# Heavy palletizing robot arm

**Who needs it**
- We run stacking lines under contract at brick and block plants, and build and service our own equipment.
- Fork trucks cannot place whole layers fast or squarely enough. We need a floor-mounted, four-axis palletizing robot arm.

**What it must do**
- Carry 800 kg, gripper included, always level.
- Reach 2.8 m from its turning axis to the tool's axis.
- At 2 m out, bring the tool face from floor level to 1.9 m.
- Serve stations all round: half a turn either way.
- In short moves, turn the three main axes at 55 deg/s and the tool at 110 deg/s. It may slow down when loaded and far out.
- Bring a load of 200 kg m² about the tool's axis up to speed within 1 s.
- Repeat within 1 mm either way.
- Hold its load when power fails.

**Where it stands**
- Indoors in a fenced cell, IP30.
- Base with sockets within 1,100 x 900 mm, on M24 floor anchors.
- Nothing may swing more than 1.3 m behind the turning axis; a conveyor runs there.
- Mass up to 3,000 kg, for our cranes.

**What it connects to**
- Our grippers: twelve M12 on a 200 mm circle, 100 H7 centring recess, 10 mm dowel at radius 80.
- Three air lines at 6 bar and 24 V signals to the tool, with no hoses hanging along the arms.
- 400 V three-phase, 22.5 kW of motors. The control cabinet is a separate project.

**Volume, cost and supply**
- 60 a year.
- Build cost up to EUR 75,000 without cabinet; tooling up to EUR 250,000.
- We have welding, sheet metal, machining, assembly and paint shops. Regular suppliers cover forging, foundry work, plastics, heat treatment, gears, springs, electronics and drive components.

The designer's answer:

**1. What 800 kg does to each axis**

The payload weighs 800 x 9.81 = 7.85 kN. I choose arms of 1,250 and 1,400 mm, a shoulder 270 mm ahead of the turning axis and a tool axis 250 mm ahead of the wrist. With 170 degrees between the arms, the reach is 270 + 2,640 + 250 = 3,160 mm. The spare beyond 2.8 m lets a pallet of lighter loads stand further off.

- Upper arm level: 7.85 x 1.4 = 11.0 kN m from the payload, about 13 with the arm and wrist.
- Lower arm level: 7.85 x 1.25 = 9.8 kN m from the payload, about 15.4 with all links.
- Turret: 7.85 x 3.16 = 24.8 kN m of tilt from the payload, an estimated 32.8 in all.

A gantry would carry this easily, but its legs would straddle the stations and miss the base limit. An arm on one foot it is.

**2. Keep the elbow's drive at the shoulder**

A motor and reducer at the elbow weigh about 157 kg and add 157 x 9.81 x 1.25 = 1.9 kN m to the lower arm. They would also need a balance weight on the upper arm's tail. With the lower arm fully back, the elbow stands 614 mm behind the turning axis, so a weight reaching 900 mm further would sweep 1.5 m. The limit is 1.3 m.

So a crank on the shoulder axis drives the upper arm's tail through a link parallel to the lower arm. Crank and tail are both 460 mm long. The tail then sets the rear sweep at 1.15 m, and the weight sits on the crank and stays at the shoulder.

The price is link force. At full reach the link's lever about the elbow shrinks to 460 x sin 165° = 119 mm, so 12.9 kN m makes 108 kN. The controller must keep the arms between 30 and 170 degrees; buffers stand at 28 and 172. I estimate 150 MPa in the bowed link at that pull. The drive's peak makes 180 kN, and so 250 MPa, against a yield of 320 MPa; the link's fatigue life under such peaks has to be worked out before release.

**3. Keep the load level without another motor**

A powered wrist pivot would have to hold 7.85 x 0.25 = 2.0 kN m and stay true during a power cut. Two more parallelograms do this with rods: turret to bell crank at the elbow, then bell crank to wrist. The pin offsets are (-310, 140) and (440, 350) mm from the pivots. Over the whole travel their levers never fall below 120 and 206 mm, so the payload puts about 16 kN at most into the lower rod.

**4. Balance first, then choose the drives**

Axes 2 and 3 each get the same drive: a 7.5 kW servo of 48 N m and a 248:1 cycloidal reducer. The motor gives 48 x 248 x 0.8 = 9.5 kN m; the reducer allows 9.19, and 17.5 at peak. Even arms shortened to the 2.8 m limit would ask about 13 and 11 kN m, so both axes need help.

- **Axis 3:** about 460 kg some 0.72 m behind the shoulder takes 3.2 kN m. Crank and link add a little, and 9.1 remain. The cost aim decides this: iron and plate are bought by the kilogram, while a larger drive is not. The foundry pours no wall over 60 mm, so the weight is a ribbed iron shell with two 100 mm steel plates.
- **Axis 2:** a weight here would burden the turret again. A spring balancer pulls on a pin 175 mm behind the shoulder. Three nested springs rise from 16 kN upright to 52 kN over a 200 mm stroke. With the arm level they give 52 x 0.168 = 8.7 kN m. The worst remainder is 7.3 kN m, at 60 degrees of lean.

**5. Turn the turret and pass the cables**

A hollow 36:1 reducer leaves room for a cable tube of 88 mm bore. Its own bearings allow 34.3 kN m of tilt, so I save a separate slewing ring.

The 5.5 kW motor stands 300 mm off the axis. A direct gear pair at that distance would need a wheel of about 549 mm. An idler brings the wheel down to 279 mm. The total ratio is 36 x 93/17 = 197, which gives 26 x 197 x 0.8 = 4.1 kN m, and 11.3 at peak.

A fixed stop would take its own width out of the circle. A dog that swings 42 degrees either way lets the turret pass half a turn in both directions before it is caught.

**6. Turn the tool**

A 2 kW motor, a 22/79 gear pair and a hollow 36:1 reducer give 660 N m. Reaching 110 deg/s in 1 s with 200 kg m² takes 200 x 1.92 = 384 N m.

**7. Pivots without play**

Plain bushes need clearance, and the linkage would add it up at the tool. The passive pivots of the arms and rods therefore run on pairs of taper roller bearings. Each spacer is ground to the gap measured in its own pivot, less 0.03 mm for preload. The crank's support in the lower arm is different: two reducers already locate those links, so a cylindrical roller bearing floats there.

**8. Hoses and cables**

Power, encoder, air and signal lines enter at the rear of the base and rise through the tube. The wrist's bundle runs on inside both arms, with slack for the pivots. Only short lengths show, at the motors and where the bundle passes from link to link. The encoders' backup battery sits on a cover of its own.

The base is open below, 492 mm wide, and the 8 mm relief between its feet would let a 2.5 mm wire through there into the socket box. A 2 mm steel sheet closes it. Eight M4 screws hold the sheet, and their heads stay 2 mm above the floor.

**9. How the pieces are made**

- Links and housings: ductile iron, sand cast. At 60 a year I choose patterns, whose cost has yet to be set against the tooling budget; welded boxes would need jigs, and long seams for each robot. Arms are hollow with walls of 12 to 14 mm. Their outer walls have draft, and machining is kept to seats, pads and holes.
- Wrist housing and upper rod: aluminium A356. Each kilogram at the wrist costs axis 3 13.7 N m. The rod is one casting used twice, bolted in the middle.
- Pivot pins: 42CrMo4, turned and ground, with filleted journal roots.
- Gears: 16MnCr5, hobbed and case-hardened, with ground bearing seats.
- Hatch covers and the sheet under the base: steel sheet, cut flat.
- Bought: motors with brakes, reducers, bearings, seals, buffers, connectors, rod end and screws.

**10. Order of assembly and service**

1. Screw the sheet under the base, then fit the cable tube, reducer, sockets and stop dog.
2. Lower the turret on; add the gears, their cover and the motor.
3. Join crank and lower arm, hoist them between the cheeks, and fit both shoulder drives.
4. Add the upper arm, bell crank and drive link.
5. Hang the wrist, then fit the rods.
6. Pin the balancer, which is preloaded on the bench; a jack screw eases its rod end into line.
7. Bolt on the counterweight, draw in the cables, close the covers, grease, and set zero with gauge pins.

Most grease nipples are reached from outside; that of the crank's bearing is reached through the opening in the lower arm's foot. Hatches open the elbow, forearm and base.

**11. Check against the brief**

| Target | Verdict |
|---|---|
| 800 kg, held at full reach | To be confirmed, at rest with the load centred: axis 2 7.3 and axis 3 9.1 of 9.19 kN m, the latter to be measured on the first robot. Tilt is 32.8 of 34.3 at 3.16 m, and less at the 2.8 m allowed with 800 kg; the reducer's maker must confirm it before release, together with the weight that bears down at the same time. Loaded moves to be tested |
| Level load | Met by geometry, as the rods repeat the arms' 1,250 and 1,400 mm; pin spacing to be measured |
| Reach 2.8 m | Met with lighter loads, 3.16 m; with 800 kg, 2.8 m once the turret's tilt is confirmed |
| Floor to 1.9 m, at 2 m out | Met, floor to 2.2 m |
| Half a turn either way | Met, 180 degrees |
| 55 and 110 deg/s | Met in short moves, 65 and 125, with the motors at no more than 2,700 of 3,000 rpm |
| 200 kg m² within 1 s | Met, 384 of 660 N m |
| Repeat within 1 mm | To be tested |
| Hold without power | Met, 72 x 248 = 17.9 kN m of brake against 9.1 |
| IP30 | Missed: the sheet closes the base from below, but the open top of the cable tube lets a 2.5 mm wire into the socket box. It needs closing before release, by a cover round the cables above the tube, fixed to the turret so that it turns with them. Two plain holes in it would not do, since the wrist's six leads leave a space of 8 mm in their midst; an entry that closes round each lead has to be worked out |
| Base 1,100 x 900 mm, M24 anchors | Met, about 970 x 740, eight M24 |
| Rear sweep 1.3 m | Met, 1.15 m |
| 3,000 kg | Met, about 2,550 kg |
| Gripper face | Met, twelve M12 on 200 mm, recess 100 H7, 10 mm dowel at radius 80 |
| Air and signals | Met as far as the wrist, inside the arms; the gripper needs its own leads from the outlets there, through the tool axis's 42 mm tube. Air flow to be tested |
| 400 V, 22.5 kW | Met, 5.5 + 7.5 + 7.5 + 2 |
| Cost and tooling | Not costed; served by sand castings, one shoulder drive used twice, and balancing by weight and springs. Suppliers' prices and our own hours must be added up against EUR 75,000, and the patterns against EUR 250,000, before release |

The model doesn't have the cover round the cables yet.

Weak spots that stay open:

- Axis 3 has almost no continuous margin, so acceleration comes out of its peak torque. Its mean torque over the loaded cycle must be worked out against 9.19 kN m before release. With 800 kg at 3.16 m the turret's bearings keep only 4% in hand at rest, so loaded moves far out must be gentle. I set the controller two limits: with 800 kg the reach ends at 2.8 m, which takes 7.85 x 0.36 = 2.8 kN m off the payload's tilt, and acceleration stays within what the reducer's maker allows for tilt and weight together. The maker's figure must be in before release.
- Axes 2 and 3 give rated torque only up to 36 deg/s. The controller must slow heavy, far moves, and the loaded cycle time needs a test.
- The outer spring reaches 8 x 26,000 x 211 / (π x 27³) = 710 MPa before curvature is counted. It needs shot peening and presetting for a long life, so its order calls for both. The middle and inner springs come within 2% of that stress and need the same, which isn't specified for them yet. The maker must confirm the life of all three over the full stroke with curvature counted.

design.py (build123d, millimetres) builds the pieces and their assembly, and ends with product, the parts list, where each made piece names the folder of its shop programs. Its other words: bodies: what moves as one, the first standing still; joins: how the copies of a body hold; joints: a tree, each at 0 in the pose drawn; stops: copies that meet at the end of a range; loops: pins that close a linkage; couples: gears, screws, belts and cables; followers: pushed along until they touch; springs: their two ends; cables: drawn only; order: each copy with the way it comes from, and how far; show: about six seconds of the product at work; stands: false if it is held, hung or bolted down; mounted: what a wall, door or bench holds; pushed: stays until it is moved on; yearly: how many are made in a year; spec: the ratings, loads, sizes and flows of such a product; drives: what moves each axis; tools: tool points with their payload; unit: two parts of one bought reducer or screw. Part 1 of 4:

FILE: design.py
"""A four-axis palletizing robot for 800 kg, with three parallelograms, a counterweight and a spring balancer.

Every link is drawn round its own pivot, with y as in the product. A casting is one function; what is cut into it stands
in its hole table, which the machining programs read too.
"""
import math
from collections import defaultdict, namedtuple
from contextlib import contextmanager
from functools import cache

from build123d import *


# ---- Linkage: (x, z) ----
SHOULDER = (270, 880)
LOWER_ARM, UPPER_ARM = 1250, 1400
TAIL = (-458, 40)  # tail pin from the elbow, and crank pin from the shoulder
REAR_PIN, FRONT_PIN = (-310, 140), (440, 350)  # bell crank from the elbow; the anchor and the wrist's horn repeat them
WRIST_X, FLANGE_Z = 250, -300
LEAN, DROOP = -4.5, 28.5
LEAN_RANGE, DROOP_RANGE, BETWEEN_ARMS = (-45, 90), (-15.5, 120), (30, 170)
LEAN_STOPS, DROOP_STOPS, BETWEEN_STOPS = (-47, 92), (-16, 122), (28, 172)  # where the buffers are met
# With 800 kg, at rest: axis 1 bears a tilt of 32.8 kN m at 3.16 m, and less at the 2.8 m allowed with this load; axis 2 holds 7.3 kN m beyond its balancer (3.1 the other way when empty);
# axis 3 holds 9.1 kN m beyond its counterweight; the drive link pulls 108 kN at full reach, and 180 kN at the drive's peak.
# The links are ductile iron GJS-500-7 (yield 320 MPa); the drive link stands at 150 MPa under 108 kN. Wrist and upper rod are A356-T6.
# The pins are quenched and tempered bar; screws are class 12.9 and get threadlocker.

FOOT_Y, PRONG_Y, ARM_Y = (-158, 205), (105, 165), 100
CRANK_Y, CRANK_BOSS_Y, CRANK_PRONG_Y = (-240, -163), -214, (-65, -31)
LINK_Y, LINK_ENDS_Y, LOW_EYE_Y, TOP_EYE_Y = (-155, -59), (-139, -80), (-158, -68), (-142, -52)
TAIL_Y, TAIL_SLOT_Y = (-179, -15), (-145, -49)
BELL_HUB_Y, BELL_FRONT_Y, BELL_REAR_Y = (170, 292), (202, 282), (296, 376)
UPPER_ROD_Y, LOWER_ROD_Y, ANCHOR_Y, HORN_Y = (142, 198), (380, 436), (440, 520), (58, 138)
WRIST_Y, WRIST_GAP_Y = (-150, 137), 103
OUTPUT_Y = (-235, 200)  # output faces of the reducers of axes 3 and 2

# ---- Passive pivots: a back-to-back pair of taper roller bearings on a flanged pin ----
Pivot = namedtuple("Pivot", "name bearing bore outer width cup corner waist land mouth seal boss cap_circle cap_screw head head_circle head_screw head_t washer")
ROD = Pivot("Rod", "32008", 40, 68, 19, 14.5, 1, 60, 50, 72, 8, 100, 84, 6, 76, 63, 6, 8, 10)
LINK = Pivot("Link", "33012", 60, 95, 27, 21, 1.5, 85, 70, 95, 10, 124, 107, 6, 120, 100, 8, 10, 12)
ELBOW = Pivot("Elbow", "33214", 70, 125, 41, 32, 2, 110, 100, 130, 12, 170, 148, 8, 168, 146, 10, 12, 14)
CRANK_BEARING = (60, 130, 46, 77)  # NU 2312: bore, outside, width and raceway; it floats, since the two reducers locate crank and arm
CAP_T, CAP_SPIGOT, END_SCREW, END_CIRCLE = 8, 3, 12, 44
SLIP, SNUG, PRESS, LEAD_IN = 0.03, 0.02, 0.05, 1  # play, and that of a ground journal or a motor's pilot; interference in a seat; the chamfer of a seat
SLEEVE_PLAY, SPACER_PLAY = 0.05, 2
CORD, GROOVE_W, GROOVE_DEEP = 3, 4.4, 2.4  # O-rings are squeezed a fifth
BALL_FIT = 0.012  # interference of a ball bearing's ring, as k5 and M6 give it

# ---- Base and axis 1 ----
FOOT_X, FOOT_HALF, FOOT_T, BASE_R, BASE_TOP = 390, 370, 45, 285, 120
BOX_X, BOX_HALF, BOX_Z, BOX_WALL, PLATE_T = -540, 150, (24, 324), 12, 6
RELIEF, RELIEF_W, BASE_SHEET_R, BASE_SHEET_T, BASE_SHEET_CIRCLE = 8, (380, 330), 282, 2, 536  # the sheet closes the base from below; its screws' heads clear the floor
CASE1_D, CASE1_FLANGE, CASE1_CIRCLE, CASE1_SCREWS = 470, 30, 535, 24
CARRIER1_D, CARRIER1_Z, CARRIER1_CIRCLE, CARRIER1_SCREWS = 420, 255, 320, 18
TUBE1_D, TUBE1_BORE, TUBE1_Z = 100, 88, (78, 395)
DISC_R, DISC_Z, CHAMBER_Z, SHELF_Z = 350, (300, 325), (296, 350), 720
MODULE1, TEETH1, GEAR1_Z, JOURNAL1_Z = 3, (17, 45, 93), (301, 333), (358, 368)  # pinion, idler, centre gear
SLEEVE1_D, SLEEVE1_Z, SLEEVE1_CIRCLE = 210, 304, 192
MOTOR1_BEARING, MOTOR1_TURN, MOTOR1_Z = -103, -98, 550  # where the motor stands round axis 1, and where its plugs point
COVER_T, COVER_R, COVER_TOP = 18, 212, 386
IDLER_R = MODULE1 * (TEETH1[1] + TEETH1[2]) / 2
MOTOR1_R = IDLER_R + MODULE1 * (TEETH1[0] + TEETH1[1]) / 2
STRIKER_R, STRIKER_Z = 410, (314, 346)
DOG_X, DOG_ENDS, DOG_HALF, DOG_T, DOG_SWING = -466, (-66, 102), 18, 25, 42  # the striker swings the dog against a horn, either way just past half a turn
DOG_SEAT, DOG_SEAT_T, DOG_JOURNAL = 40, 50, 44
ZERO_PIN, ZERO1_R, ZERO3_DROOP = 10, 334, 67.5  # a gauge pin passes two reamed holes when axes 1 and 2 stand at 0, and axis 3 at this droop

# ---- Shoulder drives: heights are measured outward from the reducer's output face ----
CHEEK_R, CHEEK, STOP_RING_R, STOP_HOLE_R, STOP_RING_T = 225, (10, 160), 262, 245, 35
CARRIER_D, CARRIER_T, CARRIER_CIRCLE, CARRIER_SCREWS = 310, 116, 264, 18
CASE_D, CASE_FLANGE = 350, (100, 130)
PLATE_D, PLATE_RIM, PLATE_TOP, PLATE_CIRCLE, PLATE_SCREWS = 404, 35, 65, 376, 30
PLATE_PLAY, CASE_SPIGOT = 1, (328, 6)  # the plate clears the turret and is centred by the reducer's spigot
STOP_ANGLE, STOP_R, STOP_HALF, STOP_Y, BUFFER_L = -75, 200, 30, (-217, 179), 28  # a lug with two buffers inside each cheek

# ---- Balancer, measured from its trunnions ----
TRUNNION, BALANCER_Y, BALANCER_ARM = (-335, 880), 135, 175
BARREL_D, BARREL_BORE, BARREL_X, BARREL_BOSS, DOME_T = 276, 252, (-232, 326), 150, 14
BLOCK_W, BLOCK_T, BLOCK_BOLTS, BLOCK_SHOULDER = 140, 40, 108, 38
TRUNNION_PIN, BALANCER_PIN = (96, 78), (78, 60)  # heads and their screw circles
LID_T, LID_SPIGOT, LID_NOSE, LID_GUIDE = 14, 8, 36, -176
SPRING_X, SPRING_STEP, PISTON_T, EYE_NECK, PIN_D, TRUNNION_D = (-160, BARREL_X[1] - LID_SPIGOT), 6, 24, 62, 40, 50
BUSHES = {"Trunnion bush": (TRUNNION_D, 55, 20), "Rod bush": (PIN_D, 44, 40)}  # bore, outside and length
# Wire, outside, active coils and free length; wound right, left and right, with ground ends. The outer one is to be shot-peened and preset.
# Together 180 N/mm, from 16 kN upright to 52 kN at full reach, at 710 MPa
SPRINGS = {"Outer spring": (27, 238, 6.5, 580), "Middle spring": (21, 174, 9, 548), "Inner spring": (15, 122, 12.5, 518)}
LUG_Y = (72, 112, 158)

# ---- Upper arm, crank and wrist ----
JOINT_X, JOINT_Z, JOINT_T = 290, (-8, 197), 20
HATCH, HATCH_SIZE, HATCH_Y = (162, 95), (140, 125), -103
BELLY, BELLY_SIZE = (1215, -52), (130, 116)
WEIGHT_X, WEIGHT_FLANGE = -603, 30
ROD_FLANGE = (150, 100, 28)
DECK_Z, WRIST_CEILING, SKIRT_Z, SKIRT_D = (-190, -130), -144, -264, 268
MODULE4, TEETH4, GEAR4_Z = 2, (22, 79), (-172, -150)
SLEEVE4_D, SLEEVE4_Z, SLEEVE4_CIRCLE = 104, -170, 88
CASE4_D, CASE4_T, CASE4_CIRCLE, CARRIER4_D, CARRIER4_Z = 248, 42, 230, 180, -269
TUBE4_D, TUBE4_BORE, TUBE4_Z = 50, 42, (-285, -112)
MOTOR4_BEARING, MOTOR4_Z = -81, -47
MOTOR4_R = MODULE4 * sum(TEETH4) / 2
TOOL_D, TOOL_CIRCLE, TOOL_RECESS, TOOL_T = 250, 200, 100, 34  # tool face: 12 x M12 on PCD 200, recess 100 H7, dowel 10 at radius 80

# ---- Servo motors: lengths from the flange's face ----
Servo = namedtuple("Servo", "name flange flange_t spigot circle screw shaft shaft_l key stator brake brake_w encoder encoder_d fins")
TURRET_SERVO = Servo("Turret motor", 180, 20, 114.3, 200, 12, 42, 79, (12, 8, 50), 182, 270, 150, 312, 84, 2)
SHOULDER_SERVO = Servo("Shoulder motor", 180, 20, 114.3, 200, 12, 42, 79, (12, 8, 50), 290, 350, 176, 384, 96, 9)
WRIST_SERVO = Servo("Wrist motor", 130, 12, 110, 145, 8, 22, 50, (6, 6, 32), 92, 140, 126, 195, 98, 3)

# ---- Rubber-lined P-clips with long legs, so that a key reaches the screw: bundle, from its axis to the screw, straight liner, liner's arc
Clip = namedtuple("Clip", "name d screw run arc")
PAIR_CLIP, WRIST_CLIP, MOTOR_CLIP = Clip("Pair clip", 25, 24, 9.5, 302), Clip("Wrist clip", 30, 26, 10.5, 305), Clip("Motor clip", 35, 29, 11.5, 308)
CLIP_W, CLIP_T, CLIP_LINER, CLIP_LEGS = 15, 1, 1.8, 2.2

PITCH = {3: 0.5, 4: 0.7, 5: 0.8, 6: 1, 8: 1.25, 10: 1.5, 12: 1.75, 16: 2, 20: 2.5, 24: 3}
CLEAR = {3: 3.4, 4: 4.5, 6: 6.6, 8: 9, 10: 11, 12: 13.5, 16: 17.5, 20: 22, 24: 26}
HEAD = {3: 5.5, 4: 7, 6: 10, 8: 13, 10: 16, 12: 18, 16: 24, 20: 30}
SINK = {6: 11, 8: 15, 10: 18, 12: 20, 16: 26, 20: 33, 24: 46}
COUNTERSINK = 26.9  # ISO 10642 M12
DRAFT = 1.5
UPWARD = (Align.CENTER, Align.CENTER, Align.MIN)
HERE = Location()


# ---- Places: each has its z pointing out of the face that it lies on ----
def near(x, z, y):
    return Pos(x, y, z) * Rot(90, 0, 0)


def far(x, z, y):
    return Pos(x, y, z) * Rot(-90, 0, 0)


def under(x, y, z):
    return Pos(x, y, z) * Rot(180, 0, 0)


def fore(y, z, x):
    return Pos(x, y, z) * Rot(0, 90, 0)


def aft(y, z, x):
    return Pos(x, y, z) * Rot(0, -90, 0)


def facing(at, out, across):
    return Plane(at, x_dir=across, z_dir=out).location


def polar(r, angle):
    return r * math.cos(math.radians(angle)), r * math.sin(math.radians(angle))


def ring(place, circle, count, start=0):
    return [place * Pos(*polar(circle / 2, start + 360 * k / count)) for k in range(count)]


def corners(place, w, h):
    return [place * Pos(i * w / 2, j * h / 2) for i in (-1, 1) for j in (-1, 1)]


def span(ys):
    return ys[1] - ys[0]


def middle(ys):
    return sum(ys) / 2


def lifted(places, by):
    return [p * Pos(0, 0, by) for p in places]


def turned_over(places, by):
    """The same places seen from the other face, which lies so far behind."""
    return [p * under(0, 0, -by) for p in places]


# ---- Outlines and bodies ----
def outline(*points):
    """A face through corners (u, v) or (u, v, radius); a negative radius is a chamfer."""
    spots, arcs = [Vector(*p[:2]) for p in points], []
    for k, p in enumerate(points):
        here = spots[k]
        if len(p) == 2:
            arcs.append((here,))
            continue
        a, b = (spots[k - 1] - here).normalized(), (spots[(k + 1) % len(spots)] - here).normalized()
        if p[2] < 0:
            arcs.append((here - a * p[2], here - b * p[2]))
            continue
        half = math.acos(a.dot(b)) / 2
        arcs.append((here + a * (p[2] / math.tan(half)), here + (a + b).normalized() * (p[2] / math.sin(half) - p[2]), here + b * (p[2] / math.tan(half))))
    edges = []
    for arc, following in zip(arcs, arcs[1:] + arcs[:1]):
        if len(arc) > 1:
            edges.append(Edge.make_three_point_arc(*arc) if len(arc) == 3 else Edge.make_line(*arc))
        edges.append(Edge.make_line(arc[-1], following[0]))
    face = Face(Wire(edges))
    return face if face.normal_at().Z > 0 else -face


def oblong(u0, u1, v0, v1, r=0):
    return outline(*[(u, v, r) if r else (u, v) for u, v in ((u0, v0), (u1, v0), (u1, v1), (u0, v1))])


def prism(face, place, depth, edge=0, foot=0, taper=0):
    """The face raised from a place; its top edge and its foot may be rounded."""
    with BuildPart() as body:
        extrude(face, amount=depth, dir=(0, 0, 1), taper=taper)
        if edge:
            fillet(body.faces().sort_by(Axis.Z)[-1].edges(), edge)
        if foot:
            fillet(body.faces().sort_by(Axis.Z)[0].edges(), foot)
    return place * body.part


def slab(face, y0, y1, edge=0):
    """A side outline (x, z) between two values of y."""
    return prism(face, near(0, 0, y1), y1 - y0, edge, edge)


def drafted(face, y0, y1, edge, parting=None):
    """The same with draft to both sides of the parting."""
    y = (y0 + y1) / 2 if parting is None else parting
    return prism(face, near(0, 0, y), y - y0, edge, taper=DRAFT) + prism(face, near(0, 0, y), y1 - y, edge, taper=DRAFT).mirror(Plane.XZ.offset(-y))


def section(*points):
    """Half the cut through a round piece, corners (r, z) or (r, z, radius), ready to be revolved about z."""
    return Plane.XZ * outline(*points)


def lathed(*points):
    with BuildPart() as body:
        revolve(section(*points), Axis.Z)
    return body.part


def face_groove(r, z, way, side=1):
    """The groove in a face for an O-ring of radius r, as corners of its outline; way is +1 if the metal lies above.
    The ring lies against the wall away from the grease: side is +1 for the outer one."""
    a, b = sorted((r + side * CORD / 2, r + side * (CORD / 2 - GROOVE_W)))
    return [(a, z), (a, z + GROOVE_DEEP * way), (b, z + GROOVE_DEEP * way), (b, z)]


def boss(x, z, d, y0, y1, edge=2, parting=None):
    """A round boss along y, d across at its ends; with a parting it is fullest there."""
    waist = [] if parting is None else [(d / 2 + math.tan(math.radians(DRAFT)) * max(parting - y0, y1 - parting), parting - y0)]
    return far(x, z, y0) * lathed((0, 0), (d / 2, 0, edge), *waist, (d / 2, y1 - y0, edge), (0, y1 - y0))


def even(rows, step):
    """Rows at even steps on curves that pass through the given ones and never overshoot them."""
    rates = [[(v - u) / (b[0] - a[0]) for u, v in zip(a, b)] for a, b in zip(rows, rows[1:])]
    slopes = [rates[0], *([2 * p * q / (p + q) if p * q > 0 else 0 for p, q in zip(a, b)] for a, b in zip(rates, rates[1:])), rates[-1]]
    count, out = round((rows[-1][0] - rows[0][0]) / step), []
    for i in range(count + 1):
        s = rows[0][0] + (rows[-1][0] - rows[0][0]) * i / count
        k = max(j for j in range(len(rows) - 1) if rows[j][0] <= s + 1e-9)
        h = rows[k + 1][0] - rows[k][0]
        t = (s - rows[k][0]) / h
        out.append([(1 + 2 * t) * (1 - t) ** 2 * a + t * (1 - t) ** 2 * h * p + t * t * (3 - 2 * t) * b + t * t * (t - 1) * h * q
                    for a, b, p, q in zip(rows[k], rows[k + 1], slopes[k], slopes[k + 1])])
    return out


def limb(rows, corner, wall=0, span=None, upright=False, step=40):
    """A smooth box girder through rows (x, y0, y1, z0, z1), or (z, y0, y1, x0, x1) if upright, drafted both ways from its middle.
    With wall and span it is the room inside."""
    wires = []
    for s, y0, y1, a, b in even(rows, step):
        if span and not span[0] <= s <= span[1]:
            continue
        y0, y1, a, b, r = y0 + wall, y1 - wall, a + wall, b - wall, max(corner - wall, 6)
        y, lean = (y0 + y1) / 2, math.tan(math.radians(DRAFT)) * (y1 - y0) / 2
        cut = outline((y, a), (y1, a + lean, r), (y1, b - lean, r), (y, b), (y0, b - lean, r), (y0, a + lean, r))
        plane = Plane((0, 0, s), x_dir=(0, 1, 0), z_dir=(0, 0, -1)) if upright else Plane.YZ.offset(s)
        wires.append((plane * cut).outer_wire())
    return Solid.make_loft(wires)


def gear_outline(module, teeth):
    """Involute teeth of 20 degrees with a backlash of 0.06 modules; one tooth points along +x."""
    pitch, alpha = module * teeth / 2, math.radians(20)
    base, tip, root = pitch * math.cos(alpha), pitch + module, pitch - 1.25 * module

    def half(r):
        a = math.acos(min(base / r, 1))
        return math.degrees((math.pi / 2 - 0.06) / teeth + math.tan(alpha) - alpha - math.tan(a) + a)

    low, edges = max(base, root), []
    for k in range(teeth):
        at = 360 * k / teeth
        for side in (-1, 1):
            edges.append(Edge.make_three_point_arc(*[polar(r, at + side * half(r)) for r in (low, (low + tip) / 2, tip)]))
            if low > root:
                edges.append(Edge.make_line(polar(root, at + side * half(low)), polar(low, at + side * half(low))))
        edges.append(Edge.make_three_point_arc(*[polar(tip, at + side * half(tip)) for side in (-1, 0, 1)]))
        edges.append(Edge.make_three_point_arc(polar(root, at + half(low)), polar(root, at + 180 / teeth), polar(root, at + 360 / teeth - half(low))))
    face = Face(Wire(edges))
    return face if face.normal_at().Z > 0 else -face


# ---- Hole tables: steps are (diameter, depth from the face) ----
Holes = namedtuple("Holes", "name kind places steps pitch", defaults=[0])


def tapped(name, places, m, deep, pitch=0, through=False):
    pitch = pitch or PITCH[m]
    return Holes(name, "tap", places, [(m, deep)] + ([] if through else [(round(m - pitch, 1), deep + 3 * pitch)]), pitch)


def passing(name, places, m, deep, sunk=0):
    return Holes(name, "drill", places, ([(SINK[m], sunk)] if sunk else []) + [(CLEAR[m], deep)])


def reamed(name, places, d, deep):
    return Holes(name, "ream", places, [(d, deep)])


def seat(name, place, *steps):
    return Holes(name, "bore", [place], list(steps))


def grease_outlet(place, deep):
    """Opened while grease is pumped in at the nipple"""
    return Holes("grease outlet", "tap", [place], [(10, 11), (9, deep)], 1)


def zero_holes(deep, *places, d=ZERO_PIN):
    return reamed("mastering holes", list(places), d, deep)


def clip_holes(*places):
    return tapped("cable clips", places, 6, 10)


def clamping(places, deep, sunk=False):
    """Holes by which a casting is screwed to the machine's table, sunk where the face is milled"""
    return Holes("clamping holes", "clamp", places, [(20, 6)] * sunk + [(CLEAR[6], deep)])


def cut(table):
    """Takes the holes of a table out of the piece that is being built."""
    for holes in table:
        points, top = [(0, 0)], 0
        for d, deep in holes.steps:
            point = 0.6 * (points[-1][0] - d / 2) if top and holes.kind == "clamp" else 0
            points += [(d / 2, -top - point), (d / 2, -deep)]
            top = deep
        if holes.kind in ("bore", "countersink"):
            r = holes.steps[0][0] / 2
            edge = LEAD_IN if holes.kind == "bore" else COUNTERSINK / 2 - r
            points[1:2] = [(r + edge, 0), (r, -edge)]
        tool = lathed(*points, (0, -top))
        with Locations(*holes.places):
            add(tool, mode=Mode.SUBTRACT)


def inset(p):
    return p.seal + 2


def bearing_seats(p, x, z, ys, capped=None):
    """Both seats of a pivot's housing with the waist between them, and the screw holes on the side that has a cap."""
    mouths = {near: near(x, z, ys[0]), far: far(x, z, ys[1])}
    steps = [(p.mouth, p.seal), (p.outer - PRESS, inset(p) + p.width), (p.waist, span(ys) / 2 + 1)]
    table = [seat(f"seat of bearing {p.bearing}", mouth, *steps) for mouth in mouths.values()]
    return table + ([cap_holes(p, mouths[capped])] if capped else [])


def hub_nipple(x, z, ys, d, angle):
    """A housing that has a seal at each end is greased at its waist"""
    return Pos(x, middle(ys), z) * Rot(0, -angle, 0) * fore(0, 0, d / 2)


def nipple_hole(place, deep):
    return Holes("grease nipple", "tap", [place], [(6, 9), (5, deep)], PITCH[6])


def cap_holes(p, mouth):
    return tapped("cap screws", ring(mouth, p.cap_circle, 4, 45), p.cap_screw, 2.5 * p.cap_screw)


def pin_seat(p, mouth, deep):
    return [seat("pin seat", mouth, (p.land, deep + 1)), tapped("pin screws", ring(mouth, p.head_circle, 4, 45), p.head_screw, 2 * p.head_screw + 2)]


def sleeve_seat(p, mouth, deep):
    return [seat("sleeve seat", mouth, (p.mouth, CAP_SPIGOT + 1), (p.land, deep + 1)), cap_holes(p, mouth)]


def core_d(p):
    return p.waist - 5


def bearing_core(p, x, z, ys):
    return boss(x, z, core_d(p), ys[0] - 5, ys[1] + 5)


def cover_screws(place, size):
    return corners(place, size[0] - 30, size[1] - 30)


# ---- Base ----
CASE1_PLACES = ring(Pos(0, 0, BASE_TOP), CASE1_CIRCLE, CASE1_SCREWS, 7.5)
PANEL = Plane((BOX_X, 0, sum(BOX_Z) / 2), x_dir=(0, -1, 0), z_dir=(-1, 0, 0)).location
PANEL_SIZE = (2 * BOX_HALF - 4, BOX_Z[1] - BOX_Z[0] - 4)
PANEL_SCREWS = [PANEL * Pos(i * (PANEL_SIZE[0] / 2 - 10), j * (PANEL_SIZE[1] / 2 - 10)) for i in (-1, 0, 1) for j in (-1, 0, 1) if i or j]
QUARTERS = [(i, j) for i in (-1, 1) for j in (-1, 1)]
BOX_FLOOR = BOX_Z[0] + 10
BASE_CLIPS = [facing((-352, side * 58, BOX_FLOOR), (0, 0, 1), (0, side, 0)) for side in (-1, 1)]
EARTH_SCREW, BASE_OUTLET = Pos(-450, -112, BOX_FLOOR) * Rot(0, 0, 180), far(0, 95, BASE_R + 1)
BOX_HATCH, BOX_HATCH_SIZE = far(-425, 123, BOX_HALF), (190, 150)
DOG, BASE_ZERO = Pos(DOG_X, 0, BOX_Z[1]), Pos(-ZERO1_R, 0, 214)
BASE_SHEET = under(0, 0, RELIEF)
BASE_SHEET_SCREWS = ring(BASE_SHEET, BASE_SHEET_CIRCLE, 8, 22.5)


@cache
def base_casting():
    side = [(338, 48, 12), (342, 215, 90), (FOOT_X + 5, FOOT_HALF, 14), (262, FOOT_HALF, 60), (178, 338, 70), (98, FOOT_HALF - 2, 90)]
    front = [(378, 48, 8), *side]
    plan = front + [(-x, y, r) for x, y, r in side[::-1]] + [(-x, -y, r) for x, y, r in side] + [(x, -y, r) for x, y, r in front[::-1]]
    box = [(BOX_X, BOX_Z[0]), (-250, BOX_Z[0]), (-250, 118), (-289, 118), (-289, 204, 10), (-402, 204, 8), (-402, 276, 6), (-426, 276, 6), (-426, BOX_Z[1], 8), (BOX_X, BOX_Z[1])]
    room = [(BOX_X + 16, BOX_FLOOR), (-301, BOX_FLOOR), (-301, 192, 6), (-414, 192, 12), (-414, 264, 6), (-438, 264, 8), (-438, BOX_Z[1] - BOX_WALL, 6), (BOX_X + 16, BOX_Z[1] - BOX_WALL)]
    w, h = BOX_HATCH_SIZE
    with BuildPart() as base:
        add(prism(outline(*plan), Pos(0, 0, 0), FOOT_T, 4))
        add(lathed((0, 10), (322, 10), (322, 52, -3), (BASE_R + 2, 54, -6), (BASE_R, BASE_TOP), (0, BASE_TOP)))
        add(slab(outline(*box), -BOX_HALF, BOX_HALF))
        for side in (-1, 1):
            add(prism(oblong(DOG_ENDS[0], -38, *sorted((side * DOG_HALF, side * 62)), 5), DOG * Rot(0, 0, -side * DOG_SWING) * Pos(0, 0, -2), 42, 4))
        add(BASE_ZERO * lathed((0, -12), (15, -12), (14, 0, 2), (0, 0)))
        add(slab(outline(*room), BOX_WALL - BOX_HALF, BOX_HALF - BOX_WALL), mode=Mode.SUBTRACT)
        add(prism(oblong(-126, 126, -126, 126, 20), PANEL * Pos(0, 0, -20), 25), mode=Mode.SUBTRACT)
        add(prism(oblong(20 - w / 2, w / 2 - 20, 20 - h / 2, h / 2 - 20, 24), BOX_HATCH * Pos(0, 0, -BOX_WALL - 1), BOX_WALL + 2), mode=Mode.SUBTRACT)
        add(prism(oblong(-42, 36, -95, 95, 8), DOG * Pos(0, 0, -DOG_SEAT_T), DOG_SEAT_T - 4, foot=4))  # carries the dog's pin and the horns
        with Locations(DOG):
            Cylinder(DOG_SEAT / 2 - 4, 2 * DOG_SEAT_T + 2, mode=Mode.SUBTRACT)
        # cable way from the box to the middle, the room under the reducer, and the relief between the feet
        add(prism(oblong(-310, -150, -85, 85, 8), Pos(0, 0, 36), 42), mode=Mode.SUBTRACT)
        add(lathed((0, -1), (246, -1), (244, 80, -10), (70, 80), (66, 70), (TUBE1_BORE / 2, 70, 5), (TUBE1_BORE / 2, 96), (226, 96), (228, BASE_TOP + 1), (0, BASE_TOP + 1)), mode=Mode.SUBTRACT)
        add(prism(oblong(-12, 12, 202, 225, 6), Pos(0, 0, 89), 10), mode=Mode.SUBTRACT)  # sump at the grease outlet
        Box(2 * FOOT_X + 20, RELIEF_W[1], 2 * RELIEF, mode=Mode.SUBTRACT)
        Box(RELIEF_W[0], 2 * FOOT_HALF + 20, 2 * RELIEF, mode=Mode.SUBTRACT)
    return base.part


def base_holes():
    return [seat("reducer spigot", Pos(0, 0, BASE_TOP), (CASE1_D, 22)),
            seat("cable tube seat", Pos(0, 0, 96), (TUBE1_D, 96 - TUBE1_Z[0])),
            tapped("reducer screws", CASE1_PLACES, 12, 24),
            passing("anchor bolts", [Pos(i * x, j * y, FOOT_T) for i, j in QUARTERS for x, y in ((318, 258), (268, 312))], 24, FOOT_T + 1, 3),
            tapped("jacking screws", [Pos(i * 358, j * 343, FOOT_T) for i, j in QUARTERS], 16, FOOT_T + 1, through=True),
            reamed("floor dowels", [Pos(i * x, j * y, FOOT_T) for i, j in QUARTERS for x, y in ((320, 343), (338, 312))], 16, FOOT_T + 1),
            tapped("earthing points", [near(x, 13, -FOOT_HALF) for x in (-352, -305, -284)], 6, 12),
            seat("dog pin seat", DOG, (DOG_SEAT, DOG_SEAT_T + 1)), zero_holes(14, BASE_ZERO),
            tapped("battery cover screws", cover_screws(BOX_HATCH, BOX_HATCH_SIZE), 6, BOX_WALL + 1, through=True),
            tapped("connector plate screws", PANEL_SCREWS, 6, 11),
            tapped("cable clips and earth", turned_over([*BASE_CLIPS, EARTH_SCREW], BOX_FLOOR - BOX_Z[0]), 6, BOX_FLOOR - BOX_Z[0] + 1, through=True),
            grease_outlet(BASE_OUTLET, 74),
            tapped("base sheet screws", BASE_SHEET_SCREWS, 4, 10),
            clamping([Pos(x, j * 346, FOOT_T) for x in (-60, 60) for j in (-1, 1)] + [Pos(355, 0, FOOT_T)], FOOT_T)]


def make_base():
    with BuildPart() as base:
        add(base_casting())
        cut(base_holes())
    return base.part


# ---- Turret ----
TRAIN = Rot(0, 0, MOTOR1_BEARING)  # x runs from axis 1 through the idler to the motor
MOTOR1 = Pos(*polar(MOTOR1_R, MOTOR1_BEARING), MOTOR1_Z) * Rot(0, 0, MOTOR1_TURN)
COVER_SCREWS = [TRAIN * Pos(*p, CHAMBER_Z[1]) for p in [polar(197, a) for a in range(50, 311, 37)] + [(262, 72), (262, -72)]]
CARRIER1_PLACES = ring(Pos(0, 0, CHAMBER_Z[0]), CARRIER1_CIRCLE, CARRIER1_SCREWS, 3)
OUTPUTS = (near(*SHOULDER, OUTPUT_Y[0]), far(*SHOULDER, OUTPUT_Y[1]))
BLOCKS = (near(*TRUNNION, BALANCER_Y - BARREL_BOSS - 2), Pos(TRUNNION[0], BALANCER_Y + BARREL_BOSS + 2, TRUNNION[1]) * Rot(0, 0, 180) * Rot(90, 0, 0))
BLOCK_FEET = [Pos(TRUNNION[0], BALANCER_Y + side * (BARREL_BOSS + 2 + BLOCK_T / 2), SHELF_Z) for side in (-1, 1)]
ANCHOR = (SHOULDER[0] + REAR_PIN[0], SHOULDER[1] + REAR_PIN[1])
ANCHOR_FOOT = Pos(ANCHOR[0], sum(ANCHOR_Y) / 2, SHELF_Z)
ANCHOR_BOLTS, ANCHOR_FOOT_T = corners(ANCHOR_FOOT, 136, 64), 26
ANCHOR_DOWELS = [ANCHOR_FOOT * Pos(x, 0) for x in (-72, 72)]
LEAD_HOLE, LEG_X, FAR_LEG_Y = (155, 590), 85, 240
LEG_CLIPS = {1: facing((LEG_X, -290, 668), (-1, 0, 0), (0, 0, -1)), 2: facing((70, FAR_LEG_Y, 566), (0, -1, 0), (0, 0, -1)), 3: facing((LEG_X, -290, 610), (-1, 0, 0), (0, 0, -1))}
POST_CLIP = facing((176, 18, MOTOR1_Z - 20), (0, -1, 0), (1, 0, 0))
EYES = [Pos(-447, -45, SHELF_Z), Pos(-200, 380, SHELF_Z)]
# The turret, and later the whole robot, hangs on four legs: the two eye bolts and a swivel ring M24 in each cheek. Both centres of mass lie between them.
HOISTS = [Pos(SHOULDER[0], y + side * 74, SHOULDER[1] + 234) for y, side in zip(OUTPUT_Y, (-1, 1))]
COVER_DOWELS = [TRAIN * Pos(*polar(197, a), CHAMBER_Z[1]) for a in (105, 255)]
RIM = OUTPUTS[0] * Pos(0, 0, CHEEK[0] + 1)
ZERO2, ZERO3, LUG_FACE, RIB_PLUG = (39, 274), (-60, 272), 31, near(-286, 425, -75)
STOP_LUG = Rot(0, -STOP_ANGLE, 0) * Pos(STOP_R, 0, 0)  # from the shoulder; its z lies along the swing
TURRET_BUFFERS = [Pos(SHOULDER[0], y, SHOULDER[1]) * STOP_LUG * face for y in STOP_Y for face in (Pos(0, 0, STOP_HALF), under(0, 0, -STOP_HALF))]


def stop_cams(stops, y):
    """The two cams on a hub that meet the turret's buffers"""
    reach = STOP_HALF + BUFFER_L
    return [Rot(0, -end, 0) * STOP_LUG * slab(outline((-80, side * reach), (22, side * reach, 4), (8, side * (reach + 34), 10), (-80, side * (reach + 44))), y - 20, y + 20, 3)
            for end, side in zip(stops, (-1, 1))]


def keyhole(centre, idler, pinion):
    """The plan of the gear chamber or its cover: circles round the three gears."""
    with BuildSketch() as plan:
        Circle(centre)
        with Locations((IDLER_R, 0)):
            Circle(idler)
        with Locations((MOTOR1_R, 0)):
            Circle(pinion)
        fillet([v for v in plan.vertices() if abs(v.Y) > 1], 20)
    return plan.sketch


@cache
def turret_casting():
    flare = lathed((0, 320), (312, 320), (312, 462, 120), (482, 655, 80), (482, SHELF_Z - 4, -4), (0, SHELF_Z - 4))
    room = lathed((0, DISC_Z[1]), (286, DISC_Z[1], -6), (286, 470, -48), (456, 663, -20), (456, 760), (0, 760))
    lining = lathed((200, 320), (300, 320), (300, 440), (322, 490), (366, 552), (254, 474), (254, 364), (232, 342), (200, 342))
    leg_window = outline((103, 524, 22), (188, 524, 30), (300, 648, 10), (103, 690, 12))
    with BuildPart() as bowl:
        add(flare)
        add(slab(oblong(-600, 600, 300, 800), -330, 325), mode=Mode.INTERSECT)
        add(room & prism(outline((-600, -245), (600, -245), (600, FAR_LEG_Y), (45, FAR_LEG_Y), (45, 299), (-600, 299)), Pos(0, 0, 300), 500), mode=Mode.SUBTRACT)
        add(flare & slab(oblong(-600, -262, 300, 800), -75, -15))
        # a cross wall bears the balancer's pull
        add(flare & prism(outline((-75, 320), (-75, SHELF_Z - 4), (-15, SHELF_Z - 4), (60, 612), (310, 612), (310, 320)), Plane.YZ.offset(-264).location, 32))
        add(lining & slab(oblong(60, 600, 300, 800), -330, 325))  # leads the legs' moment into the floor
        # the open corner for the motor, the saddle under the arm and the notch under the balancer
        add(slab(outline((-600, 397), (-160, 397, 8), (-160, 310), (LEG_X, 310), (LEG_X, 800), (-600, 800)), -400, -75), mode=Mode.SUBTRACT)
        add(prism(outline((-245, 800), (-245, 480, 225), (FAR_LEG_Y, 480, 225), (FAR_LEG_Y, 800)), Plane.YZ.offset(100).location, 500), mode=Mode.SUBTRACT)
        add(prism(outline((-15, 800), (-15, 612, 60), (285, 612, 60), (285, 800)), Plane.YZ.offset(-600).location, 500), mode=Mode.SUBTRACT)
        add(prism(leg_window, near(0, 0, -272), 70, foot=8), mode=Mode.SUBTRACT)
        add(slab(leg_window, 267, 340, 8), mode=Mode.SUBTRACT)
        add(far(*LEAD_HOLE, FAR_LEG_Y) * lathed((0, -2), (44, -2), (32, 10, 8), (32, 17, 8), (44, 29), (0, 29)), mode=Mode.SUBTRACT)  # flared for the leads of axis 2
        add(prism(outline((-446, 686, 14), (-446, 636, 30), (-306, 478, 18), (-306, 686, 14)), near(0, 0, -40), 50, foot=8), mode=Mode.SUBTRACT)
    cheek_core = lathed((0, 0), (CASE_D / 2 - 3, 0), (CASE_D / 2 - 3, CASE_FLANGE[0] + 3), (PLATE_D / 2 - 3, CASE_FLANGE[0] + 3), (PLATE_D / 2 - 3, CHEEK[1] + 1), (0, CHEEK[1] + 1))
    stop_ring = outline((0, 0), (170, -190), (*polar(STOP_RING_R + 30, -18),), (330, 330), (-330, 330), (*polar(STOP_RING_R + 30, 155),))
    with BuildPart() as turret:
        add(lathed((238, 153), (245, 153), (245, 214), (260, 217), (260, DISC_Z[0], -6), (DISC_R, DISC_Z[0], -2), (DISC_R, DISC_Z[1], -3), (0, DISC_Z[1]),
                   (0, CARRIER1_Z + 3), (138, CARRIER1_Z + 3), (141, CARRIER1_Z - 3), (207, CARRIER1_Z - 3), (208, 250), (218, 250), (219, 286, -4), (238, 286, -4)))
        add(bowl.part)
        add(prism(keyhole(COVER_R + 2, 105, 49), TRAIN * Pos(0, 0, 320), CHAMBER_Z[1] - 320))
        add(prism(outline((250, -78), (346, -30, 20), (346, 30, 20), (250, 78)), TRAIN * Pos(0, 0, CHAMBER_Z[0] - 10), 20))  # the floor under the pinion
        add(TRAIN * Pos(IDLER_R, 0) * lathed((0, 266), (21, 266, 4), (24, CHAMBER_Z[0] - 2), (0, CHAMBER_Z[0] - 2)))  # under the idler's pin
        # cheeks with their lifting bosses and stop lugs, the near one with its rim for adjustable stops and two lugs for mastering
        for output, hoist, y, side in zip(OUTPUTS, HOISTS, STOP_Y, (-1, 1)):
            add(output * lathed((0, CHEEK[0]), (CHEEK_R, CHEEK[0], -2), (CHEEK_R - 2, CHEEK[1], -3), (0, CHEEK[1])))
            add(hoist * lathed((0, -30), (27, -30), (25, 0, 2), (0, 0)))
            add(Pos(SHOULDER[0], 0, SHOULDER[1]) * STOP_LUG * slab(oblong(-22, 21, -STOP_HALF, STOP_HALF, 2), *sorted((y - side * 22, y + side * 40))))
        add(RIM * lathed((0, 0), (STOP_RING_R, 0, -2), (STOP_RING_R, STOP_RING_T, -3), (0, STOP_RING_T)) & prism(stop_ring, RIM, STOP_RING_T))
        add(prism(oblong(10, 72, 240, 291, 8), RIM * Pos(0, 0, 4), LUG_FACE - 4, 3))
        add(prism(oblong(-76, -44, 240, 287, 4), RIM * Pos(0, 0, 4), LUG_FACE - 4, 3))
        for output in OUTPUTS:
            add(output * cheek_core, mode=Mode.SUBTRACT)
        # the shelf for the anchor and the far trunnion block
        add(prism(outline((-425, 285, 6), (-425, 335, 20), (-265, 385, 60), (-140, 538, 20), (60, 538, 20), (60, 285, 6)), Pos(0, 0, SHELF_Z - 36), 33, foot=4))
        add(prism(outline((300, 470), (528, SHELF_Z - 50), (528, SHELF_Z - 20), (300, SHELF_Z - 20)), Plane.YZ.offset(ANCHOR[0] - 13).location, 26))
        for foot in BLOCK_FEET:
            add(prism(oblong(-BLOCK_W / 2, BLOCK_W / 2, -BLOCK_T / 2, BLOCK_T / 2, 4), foot * Pos(0, 0, -34), 34))
        add(prism(oblong(-90, 90, -50, 50, 12), ANCHOR_FOOT * Pos(0, 0, -10), 10))
        for eye in EYES:
            add(eye * lathed((0, -20), (28, -20), (22, 0), (0, 0)))
        # the striker at the front, and the ledges on the rim
        add(prism(outline((300, -50), (352, -50, 20), (356, -24, 10), (STRIKER_R, -20, 8), (STRIKER_R, 20, 8), (356, 24, 10), (352, 50, 20), (300, 50)),
                  Pos(0, 0, STRIKER_Z[0]), span(STRIKER_Z), 3, 3))
        add(prism(oblong(300, 342, -42, 42, 8), Pos(0, 0, 330), 48, 7))
        for turn in (-80, 90):
            wedge = outline((0, 0), (*polar(450, turn - 26),), (*polar(450, turn + 26),))
            add(lathed((326, 320), (DISC_R - 4, 320), (DISC_R - 4, 342, -2), (326, 342)) & prism(wedge, Pos(0, 0, 310), 50))
        add(prism(keyhole(180, 76, 33), TRAIN * Pos(0, 0, CHAMBER_Z[0]), 60), mode=Mode.SUBTRACT)
        Cylinder(SLEEVE1_D / 2 + 6, 600, mode=Mode.SUBTRACT)
    return turret.part


def plate_places(output):
    return ring(output * Pos(0, 0, CASE_FLANGE[0]), PLATE_CIRCLE, PLATE_SCREWS)


def turret_holes():
    rim, lugs = RIM * Pos(0, 0, STOP_RING_T), RIM * Pos(0, 0, LUG_FACE)
    table = [seat("carrier pilot", under(0, 0, 250), (CARRIER1_D, CARRIER1_Z - 250)),
             passing("carrier screws", CARRIER1_PLACES, 16, CHAMBER_Z[0] - CARRIER1_Z + 1, 17),
             seat("idler pin seat", TRAIN * Pos(IDLER_R, 0, CHAMBER_Z[0]), (40, 2), (25, 18)),
             tapped("gear cover screws", COVER_SCREWS, 8, 18),
             tapped("trunnion block bolts", [foot * Pos(side * BLOCK_BOLTS / 2, 0) for foot in BLOCK_FEET for side in (-1, 1)], 16, 26),
             reamed("cover dowels", COVER_DOWELS, 10, 16), reamed("anchor dowels", ANCHOR_DOWELS, 10, 16), reamed("block dowels", BLOCK_FEET, 16, 21),
             tapped("anchor bolts", ANCHOR_BOLTS, 16, 26),
             tapped("eye bolts", EYES, 20, 34), clip_holes(*LEG_CLIPS.values()),
             tapped("swivel rings", HOISTS, 24, 38), tapped("buffers", TURRET_BUFFERS, 8, 23), grease_outlet(RIB_PLUG, 15)._replace(name="plugged hole"),
             zero_holes(LUG_FACE - 3, lugs * Pos(*ZERO2), lugs * Pos(*ZERO3)), zero_holes(span(DISC_Z) + 1, under(-ZERO1_R, 0, DISC_Z[0])),
             tapped("zero plate screws", [lugs * Pos(58, z) for z in (266, 282)], 6, 10),
             tapped("further strikers", [under(*polar(336, a), DISC_Z[0]) for a in (-90, -80, -70, -60, 75, 85, 95, 105)], 10, 43, through=True),
             tapped("stop holes", [rim * Pos(*polar(STOP_HOLE_R, a)) for a in range(-15, 151, 15)], 16, STOP_RING_T + 1, through=True),
             clamping([rim * Pos(*polar(STOP_HOLE_R, a)) for a in (7.5, 52.5, 112.5)], STOP_RING_T + 1),
             clamping([Pos(*polar(336, a), DISC_Z[1]) for a in (-116, -130, -150)] + [Pos(395, 0, STRIKER_Z[1])], 40)]
    for output in OUTPUTS:
        table += [seat("reducer seat", output * Pos(0, 0, CHEEK[1]), (PLATE_D + 9, 14), (PLATE_D, CHEEK[1] - CASE_FLANGE[0]), (CASE_D, CHEEK[1] - CHEEK[0] + 1)),
                  tapped("plate screws", plate_places(output), 12, 22)]
    return table


def make_turret():
    with BuildPart() as turret:
        add(turret_casting())
        cut(turret_holes())
    return turret.part


def motor_holes(servo, place, deep):
    return tapped("motor screws", ring(place, servo.circle, 4, 45), servo.screw, deep)


@cache
def pedestal_casting():
    """The cover of the axis 1 gears, with the motor's pedestal on it. Its sole, like the flanges of motors 1 and 4, is set on liquid gasket."""
    top, w = CHAMBER_Z[1] + COVER_T, TURRET_SERVO.flange / 2 + 2
    foot = MOTOR1 * Pos(0, 0, -MOTOR1_Z)
    with BuildPart() as cover:
        add(prism(keyhole(COVER_R, 103, 50), TRAIN * Pos(0, 0, CHAMBER_Z[1]), COVER_T, 3))
        add(lathed((0, 360), (106, 360), (100, COVER_TOP, 6), (0, COVER_TOP)))
        add(foot * lathed((0, 360), (49, 360), (53, 480, 60), (84, MOTOR1_Z - 42, 10), (84, MOTOR1_Z - 20), (0, MOTOR1_Z - 20)))
        add(prism(oblong(-w, w, -w, w, 20), MOTOR1 * Pos(0, 0, -28), 28, foot=4))
        add(prism(oblong(-26, 14, 0, 20, 4), Pos(POST_CLIP.position.X, POST_CLIP.position.Y, top - 2), MOTOR1_Z - top + 2, 3))  # holds the wrist's harness
        for turn in (45, 135):
            add(foot * Rot(0, 0, turn) * slab(outline((-46, 400), (46, 400), (112, MOTOR1_Z - 40, 20), (112, MOTOR1_Z - 20), (-112, MOTOR1_Z - 20), (-112, MOTOR1_Z - 40, 20)), -11, 11, 4))
        add(foot * lathed((0, 340), (35, 340), (35, JOURNAL1_Z[1] - 2), (41, JOURNAL1_Z[1] + 10), (41, 495, 40), (52, MOTOR1_Z - 25, 20), (52, MOTOR1_Z + 1), (0, MOTOR1_Z + 1)), mode=Mode.SUBTRACT)
        add(lathed((0, 340), (82, 340), (82, top - 1), (58, top - 1), (58, 400), (0, 400)), mode=Mode.SUBTRACT)
    return cover.part


def pedestal_holes():
    below = TRAIN * under(0, 0, CHAMBER_Z[1])
    return [seat("centre gear bearing", below, (176 + SLIP, 13)), reamed("dowels", turned_over(COVER_DOWELS, 0), 10, COVER_T + 1),
            seat("idler pin seat", below * Pos(IDLER_R, 0), (25, 13)),
            seat("pinion bearing", below * Pos(MOTOR1_R, 0), (78 + SNUG, JOURNAL1_Z[1] + 8 - CHAMBER_Z[1])),
            seat("tube seal", Pos(0, 0, COVER_TOP), (ELBOW.mouth, ELBOW.seal)),
            seat("motor spigot", MOTOR1, (TURRET_SERVO.spigot, 6)),
            motor_holes(TURRET_SERVO, MOTOR1, 20), clip_holes(POST_CLIP),
            passing("cover screws", turned_over(COVER_SCREWS, 0), 8, COVER_T + 1),
            clamping([below * Pos(*polar(197, a)) for a in (68, 180, 292)], COVER_T + 1, True),
            tapped("grease nipple", [TRAIN * Pos(-140, 0, CHAMBER_Z[1] + COVER_T)], 6, COVER_T + 1, through=True)]


def make_motor_pedestal():
    with BuildPart() as cover:
        add(pedestal_casting())
        cut(pedestal_holes())
    return cover.part


PLATE_NIPPLE, PLATE_OUTLET, PLATE_RING_R, PLATE_RECESS = Pos(0, 122, 46), Pos(0, -122, 46), 171.5, 20


@cache
def shoulder_plate_casting():
    w = SHOULDER_SERVO.flange / 2 + 9
    with BuildPart() as plate:
        add(lathed((34, PLATE_RECESS), (156, PLATE_RECESS, 6), (160, 0), ((PLATE_D - PLATE_PLAY) / 2, 0), ((PLATE_D - PLATE_PLAY) / 2, PLATE_RIM), (155, PLATE_RIM), (151, 46, 4), (34, 46)))
        add(prism(oblong(-w, w, -w, w, 24), Pos(0, 0, 40), PLATE_TOP - 40, taper=6))
        Cylinder(34, 2 * PLATE_TOP, mode=Mode.SUBTRACT)
    return plate.part


def shoulder_plate_holes():
    """The datum bore is cut with the reducer's pilot, and the motor's side is set up from it."""
    top = Pos(0, 0, PLATE_TOP)
    return [seat("reducer pilot", under(0, 0, 0), (CASE_SPIGOT[0], CASE_SPIGOT[1] + 1)), seat("datum bore", under(0, 0, PLATE_RECESS), (74, 16)),
            seat("motor spigot and seal", top, (SHOULDER_SERVO.spigot, 6), (80, 30)),
            tapped("jacking screws", ring(Pos(0, 0, PLATE_RIM), PLATE_CIRCLE, 2, -6), 10, PLATE_RIM + 1, through=True),
            passing("plate screws", ring(Pos(0, 0, PLATE_RIM), PLATE_CIRCLE, PLATE_SCREWS), 12, PLATE_RIM + 1, 13),
            motor_holes(SHOULDER_SERVO, top, 24),
            tapped("grease nipple", [PLATE_NIPPLE], 6, 27, through=True), grease_outlet(PLATE_OUTLET, 28),
            clamping(ring(under(0, 0, 0), PLATE_CIRCLE, 5, 18), PLATE_RIM + 1, True)]


def make_shoulder_plate():
    with BuildPart() as plate:
        add(shoulder_plate_casting())
        revolve(section(*face_groove(PLATE_RING_R, 0, 1)), Axis.Z, mode=Mode.SUBTRACT)
        cut(shoulder_plate_holes())
    return plate.part


@cache
def anchor_casting():
    """Carries the lower levelling rod."""
    x, z = ANCHOR
    with BuildPart() as anchor:
        add(prism(oblong(-88, 88, -48, 48, 12), ANCHOR_FOOT, ANCHOR_FOOT_T, 3))
        add(drafted(outline((x - 54, SHELF_Z + 10), (x + 54, SHELF_Z + 10), (x + 44, z), (x - 44, z)), ANCHOR_Y[0] + 18, ANCHOR_Y[1] - 18, 6))
        add(boss(x, z, ROD.boss, *ANCHOR_Y, parting=middle(ANCHOR_Y)))
        add(bearing_core(ROD, x, z, ANCHOR_Y), mode=Mode.SUBTRACT)
    return anchor.part


def anchor_holes():
    return [*bearing_seats(ROD, *ANCHOR, ANCHOR_Y, far),
            passing("foot bolts", lifted(ANCHOR_BOLTS, ANCHOR_FOOT_T), 16, ANCHOR_FOOT_T + 1),
            reamed("dowels", turned_over(ANCHOR_DOWELS, 0), 10, 16),
            clamping([near(ANCHOR[0] + x, z, ANCHOR_Y[0] + 18) for x in (-28, 28) for z in (790, 940)], 46)]


def make_anchor():
    with BuildPart() as anchor:
        add(anchor_casting())
        cut(anchor_holes())
    return anchor.part


# ---- Lower arm: z runs from the shoulder to the elbow ----
LOWER_ROWS = [(20, -150, 170, -60, 112), (130, -150, 170, -42, 130), (260, -146, 152, -37, 132), (380, -132, 132, -34, 132), (460, -125, 125, -19, 132), (540, -123, 123, -38, 132),
              (700, -123, 123, -41, 132), (800, -126, 126, -17, 132), (870, -132, 132, -32, 132), (1030, -152, 152, -34, 131), (1140, -160, 160, -38, 106), (1220, -160, 160, -66, 82)]
CRANK_SEAT_Y, CRANK_CORES = (FOOT_Y[0], FOOT_Y[0] + 2 * inset(LINK) + CRANK_BEARING[2]), (LINK.mouth - 8, CRANK_BEARING[1] - 8)
FOOT_CLIP = facing((96, 26, -8), (-1, 0, 0), (0, 1, 0))
ARM_PAD_Y = -151
# The elbow housing in the lower arm's frame at its two stops: it closes on a buffer in the fork, and opens on one behind the near prong.
CLOSED, OPENED = [Pos(0, 0, LOWER_ARM) * Rot(0, 90 - angle, 0) for angle in BETWEEN_STOPS]
BUFFERS = [CLOSED * Pos(JOINT_X - 16, 76, JOINT_Z[0] - BUFFER_L), aft(-122, 972, -12)]

@cache
def lower_arm_casting():
    lug = outline((-60, -95), (-BALANCER_ARM - 44, -48, 44), (-BALANCER_ARM - 44, 48, 44), (-60, 95))
    with BuildPart() as arm:
        add(limb(LOWER_ROWS, 22, upright=True))
        add(far(0, 0, 0) * lathed((0, FOOT_Y[0] + 4), (122, FOOT_Y[0] + 4, 10), (122, LUG_Y[2], 3), (165, LUG_Y[2], 4), (165, FOOT_Y[1], 2), (0, FOOT_Y[1])))
        add(slab(lug, LUG_Y[2] + 1, OUTPUT_Y[1] - 1, 3))
        add(slab(lug, LUG_Y[0] + 3, LUG_Y[1], 3))
        add(boss(-BALANCER_ARM, 0, 80, LUG_Y[0], LUG_Y[0] + 10))
        add(slab(outline((-26, 240), (118, 240), (118, 290, 20), (78, 335, 20), (-2, 335, 20), (-26, 305, 20)), ARM_PAD_Y, -120, 3))
        add(stop_cams(LEAN_STOPS, STOP_Y[1]))
        # the hollow, open to the reducer, with a slot for the harness
        add(limb(LOWER_ROWS, 22, 14, (100, 1100), upright=True), mode=Mode.SUBTRACT)
        add(slab(outline((-36, 30, 10), (90, 30, 10), (90, 112, 6), (-30, 112, 6)), -81, 152), mode=Mode.SUBTRACT)
        add(far(0, 0, 0) * lathed((0, CRANK_SEAT_Y[1] - 3), (104, CRANK_SEAT_Y[1] - 3, 10), (104, FOOT_Y[1] + 1), (0, FOOT_Y[1] + 1)), mode=Mode.SUBTRACT)
        add(slab(outline((0, 0), (-170, 10), (-170, -170), (170, -170), (170, -60)), -50, 52), mode=Mode.SUBTRACT)
        add(prism(oblong(-36, 14, -14, 14, 5), FOOT_CLIP * Pos(0, 0, -16), 16))
        add(boss(0, 0, LINK.boss + 6, CRANK_SEAT_Y[0], CRANK_SEAT_Y[0] + 10))
        add(boss(0, 0, ELBOW.boss, CRANK_SEAT_Y[1] - 10, CRANK_SEAT_Y[1]))
        for d, y in zip(CRANK_CORES, (CRANK_SEAT_Y[0] - 5, CRANK_SEAT_Y[0] + inset(LINK) + 3)):
            add(boss(0, 0, d, y, CRANK_SEAT_Y[1] + 5), mode=Mode.SUBTRACT)
        add(boss(-BALANCER_ARM, 0, PIN_D - 8, LUG_Y[0] - 5, FOOT_Y[1] + 5), mode=Mode.SUBTRACT)
        # the fork
        for y0, y1 in ((-PRONG_Y[1], -PRONG_Y[0] + 9), (PRONG_Y[0] - 9, PRONG_Y[1])):
            add(boss(0, LOWER_ARM, ELBOW.boss + 2, y0, y1, 3))
        add(slab(outline((-120, 1400), (-120, 1128), (-10, 1128, 40), (70, 1000, 60), (100, 900, 20), (200, 880), (200, 1400)), -PRONG_Y[0], PRONG_Y[0]), mode=Mode.SUBTRACT)
        for y0, y1 in ((-PRONG_Y[1] + 22, -PRONG_Y[0] - 0.5), (PRONG_Y[0] + 0.5, PRONG_Y[1] - 22)):
            add(slab(outline((-12, 985), (112, 985), (90, 1120), (-12, 1120)), y0, y1))
        add(slab(outline((78, 1205), (74, 1160), (116, 1080), (150, 1080), (150, 1240)), -PRONG_Y[0] - 10, -PRONG_Y[0] + 1), mode=Mode.SUBTRACT)  # clears the elbow cover
        # a bracket and a recess for the buffers
        add(prism(oblong(-24, 24, -22, 44, 6), BUFFERS[0] * Pos(0, 0, -34), 34, foot=4))
        add(slab(oblong(-24, 22, 912, 1046), -133, -88))
        add(slab(oblong(-90, -12, 922, 1036, 8), -190, -98), mode=Mode.SUBTRACT)
        for y in (-PRONG_Y[1] - 1, PRONG_Y[0] - 1):
            add(boss(0, LOWER_ARM, ELBOW.land - 8, y - 3, y + 65), mode=Mode.SUBTRACT)
    return arm.part


def carrier_seat(place):
    """A hub's pilot and tapped holes for a shoulder reducer; the place is the reducer's output face."""
    return [seat("carrier pilot", place * Pos(0, 0, 5), (CARRIER_D, 5)), tapped("carrier screws", ring(place, CARRIER_CIRCLE, CARRIER_SCREWS, 10), 16, 28)]


def lower_arm_holes():
    pin, inside, (_, outer, width, _) = near(-BALANCER_ARM, 0, LUG_Y[0]), far(0, 0, CRANK_SEAT_Y[1]), CRANK_BEARING
    return [*carrier_seat(far(0, 0, OUTPUT_Y[1])),
            seat("seal seat", near(0, 0, CRANK_SEAT_Y[0]), (LINK.mouth, inset(LINK) + 1)),
            seat("seat of the crank's bearing", inside, (ELBOW.mouth, inset(LINK)), (outer - PRESS, inset(LINK) + width)), cap_holes(ELBOW, inside),
            zero_holes(14, near(*ZERO2, ARM_PAD_Y)),
            tapped("zero plate screws", [near(x, z, ARM_PAD_Y) for x, z in ((28, 322), (58, 322), (16, 308), (30, 308), (46, 308), (62, 308))], 6, 10),
            *pin_seat(ELBOW, near(0, LOWER_ARM, -PRONG_Y[1]), PRONG_Y[1] - PRONG_Y[0]),
            seat("sleeve seat", far(0, LOWER_ARM, PRONG_Y[1]), (ELBOW.land, PRONG_Y[1] - PRONG_Y[0] + 1)),
            seat("balancer pin seat", pin, (PIN_D, LUG_Y[1] - LUG_Y[0] + 1)),
            seat("balancer pin seat", far(-BALANCER_ARM, 0, FOOT_Y[1]), (PIN_D, FOOT_Y[1] - LUG_Y[2] + 1)),
            tapped("pin screws", ring(pin, BALANCER_PIN[1], 4, 45), 8, 18),
            tapped("buffers", BUFFERS, 8, 25), clip_holes(FOOT_CLIP),
            clamping([near(x, z, -170) for x, z in ((5, 200), (90, 200), (10, 860), (85, 860))], 340)]


def make_lower_arm():
    with BuildPart() as arm:
        add(lower_arm_casting())
        cut(lower_arm_holes())
    return arm.part


# ---- Crank, counterweight and drive link ----
CRANK_WEB_Y, CRANK_RIB_Y = (-208, -167), -128
WEIGHT_BOLTS = [fore(y, z, WEIGHT_X) for y in (-262, -322) for z in (-120, -170, -220)]
WEIGHT_DOWELS = [fore(y, z, WEIGHT_X) for y, z in ((-292, -145), (-200, -195))]


@cache
def crank_casting():
    web = outline((-20, 150), (-275, 62, 300), (-430, 98, 60), (-520, 60, 40), (-512, -25, 40), (WEIGHT_X + 6, -92, 30), (WEIGHT_X + 6, -246, 12), (-562, -246, 12),
                  (-548, -140, 80), (-470, -40, 80), (-282, -26, 300), (-20, -150))
    rib = outline((-108, 0, 8), (-216, 68, 20), (-326, 68, 20), (-426, -30, 6), (-282, -20, 280), (-90, -108, 8))
    prong = outline((TAIL[0], TAIL[1] + 56, 8), (-318, 66, 16), (-300, 40, 16), (-330, -22, 16), (TAIL[0], TAIL[1] - 60, 8))
    with BuildPart() as crank:
        add(drafted(web, *CRANK_WEB_Y, 5))
        add(boss(0, 0, 330, *CRANK_Y, 3))
        add(stop_cams(DROOP_STOPS, STOP_Y[0]))
        # the drive link pulls beside the web, so a rib and a second prong stand toward the arm
        add(slab(rib, CRANK_WEB_Y[1] - 8, CRANK_RIB_Y, 4))
        add(slab(outline((-76, 114, 8), (-286, 54, 12), (-100, -20, 8)), CRANK_WEB_Y[1] - 8, FOOT_Y[0] + 2, 3))
        add(slab(prong, CRANK_WEB_Y[1] - 8, CRANK_PRONG_Y[1] - 3, 4))
        add(slab(outline((-600, -60), (-440, -60), (-396, 10), (-286, 120), (-600, 120)), CRANK_Y[1], CRANK_PRONG_Y[0]), mode=Mode.SUBTRACT)
        add(boss(*TAIL, LINK.boss + 10, CRANK_Y[1], CRANK_PRONG_Y[0]), mode=Mode.SUBTRACT)
        add(boss(0, 0, 256, CRANK_Y[1], 0), mode=Mode.SUBTRACT)
        add(prism(outline((-450, -70), (-340, -70), (-340, -27), (-450, -22)), near(0, 0, CRANK_WEB_Y[0] + 14), 20, foot=4), mode=Mode.SUBTRACT)  # clears motor 1 while the buffer gives
        add(boss(*TAIL, LINK.boss + 2, *CRANK_PRONG_Y))
        add(boss(*TAIL, LINK.boss + 2, CRANK_BOSS_Y, CRANK_Y[1]))
        add(prism(oblong(-348, -170, -250, -88, 14), Plane.YZ.offset(WEIGHT_X).location, WEIGHT_FLANGE, 3))
        add(prism(outline((WEIGHT_X + 10, -200), (WEIGHT_X + 10, -335), (WEIGHT_X + 34, -335), (-520, -200)), Pos(0, 0, -103), 13))
        add(prism(outline((-385, 2, 10), (-372, 58, 10), (-272, 34, 30), (-190, 62, 10), (-190, -48, 10), (-280, -2, 30)), near(0, 0, CRANK_WEB_Y[0] + 8), 12, foot=4), mode=Mode.SUBTRACT)
        add(boss(0, 0, 60, CRANK_Y[0] - 5, CRANK_Y[1] + 5), mode=Mode.SUBTRACT)
        add(boss(*TAIL, 60, CRANK_Y[0], CRANK_PRONG_Y[1] + 5), mode=Mode.SUBTRACT)
    return crank.part
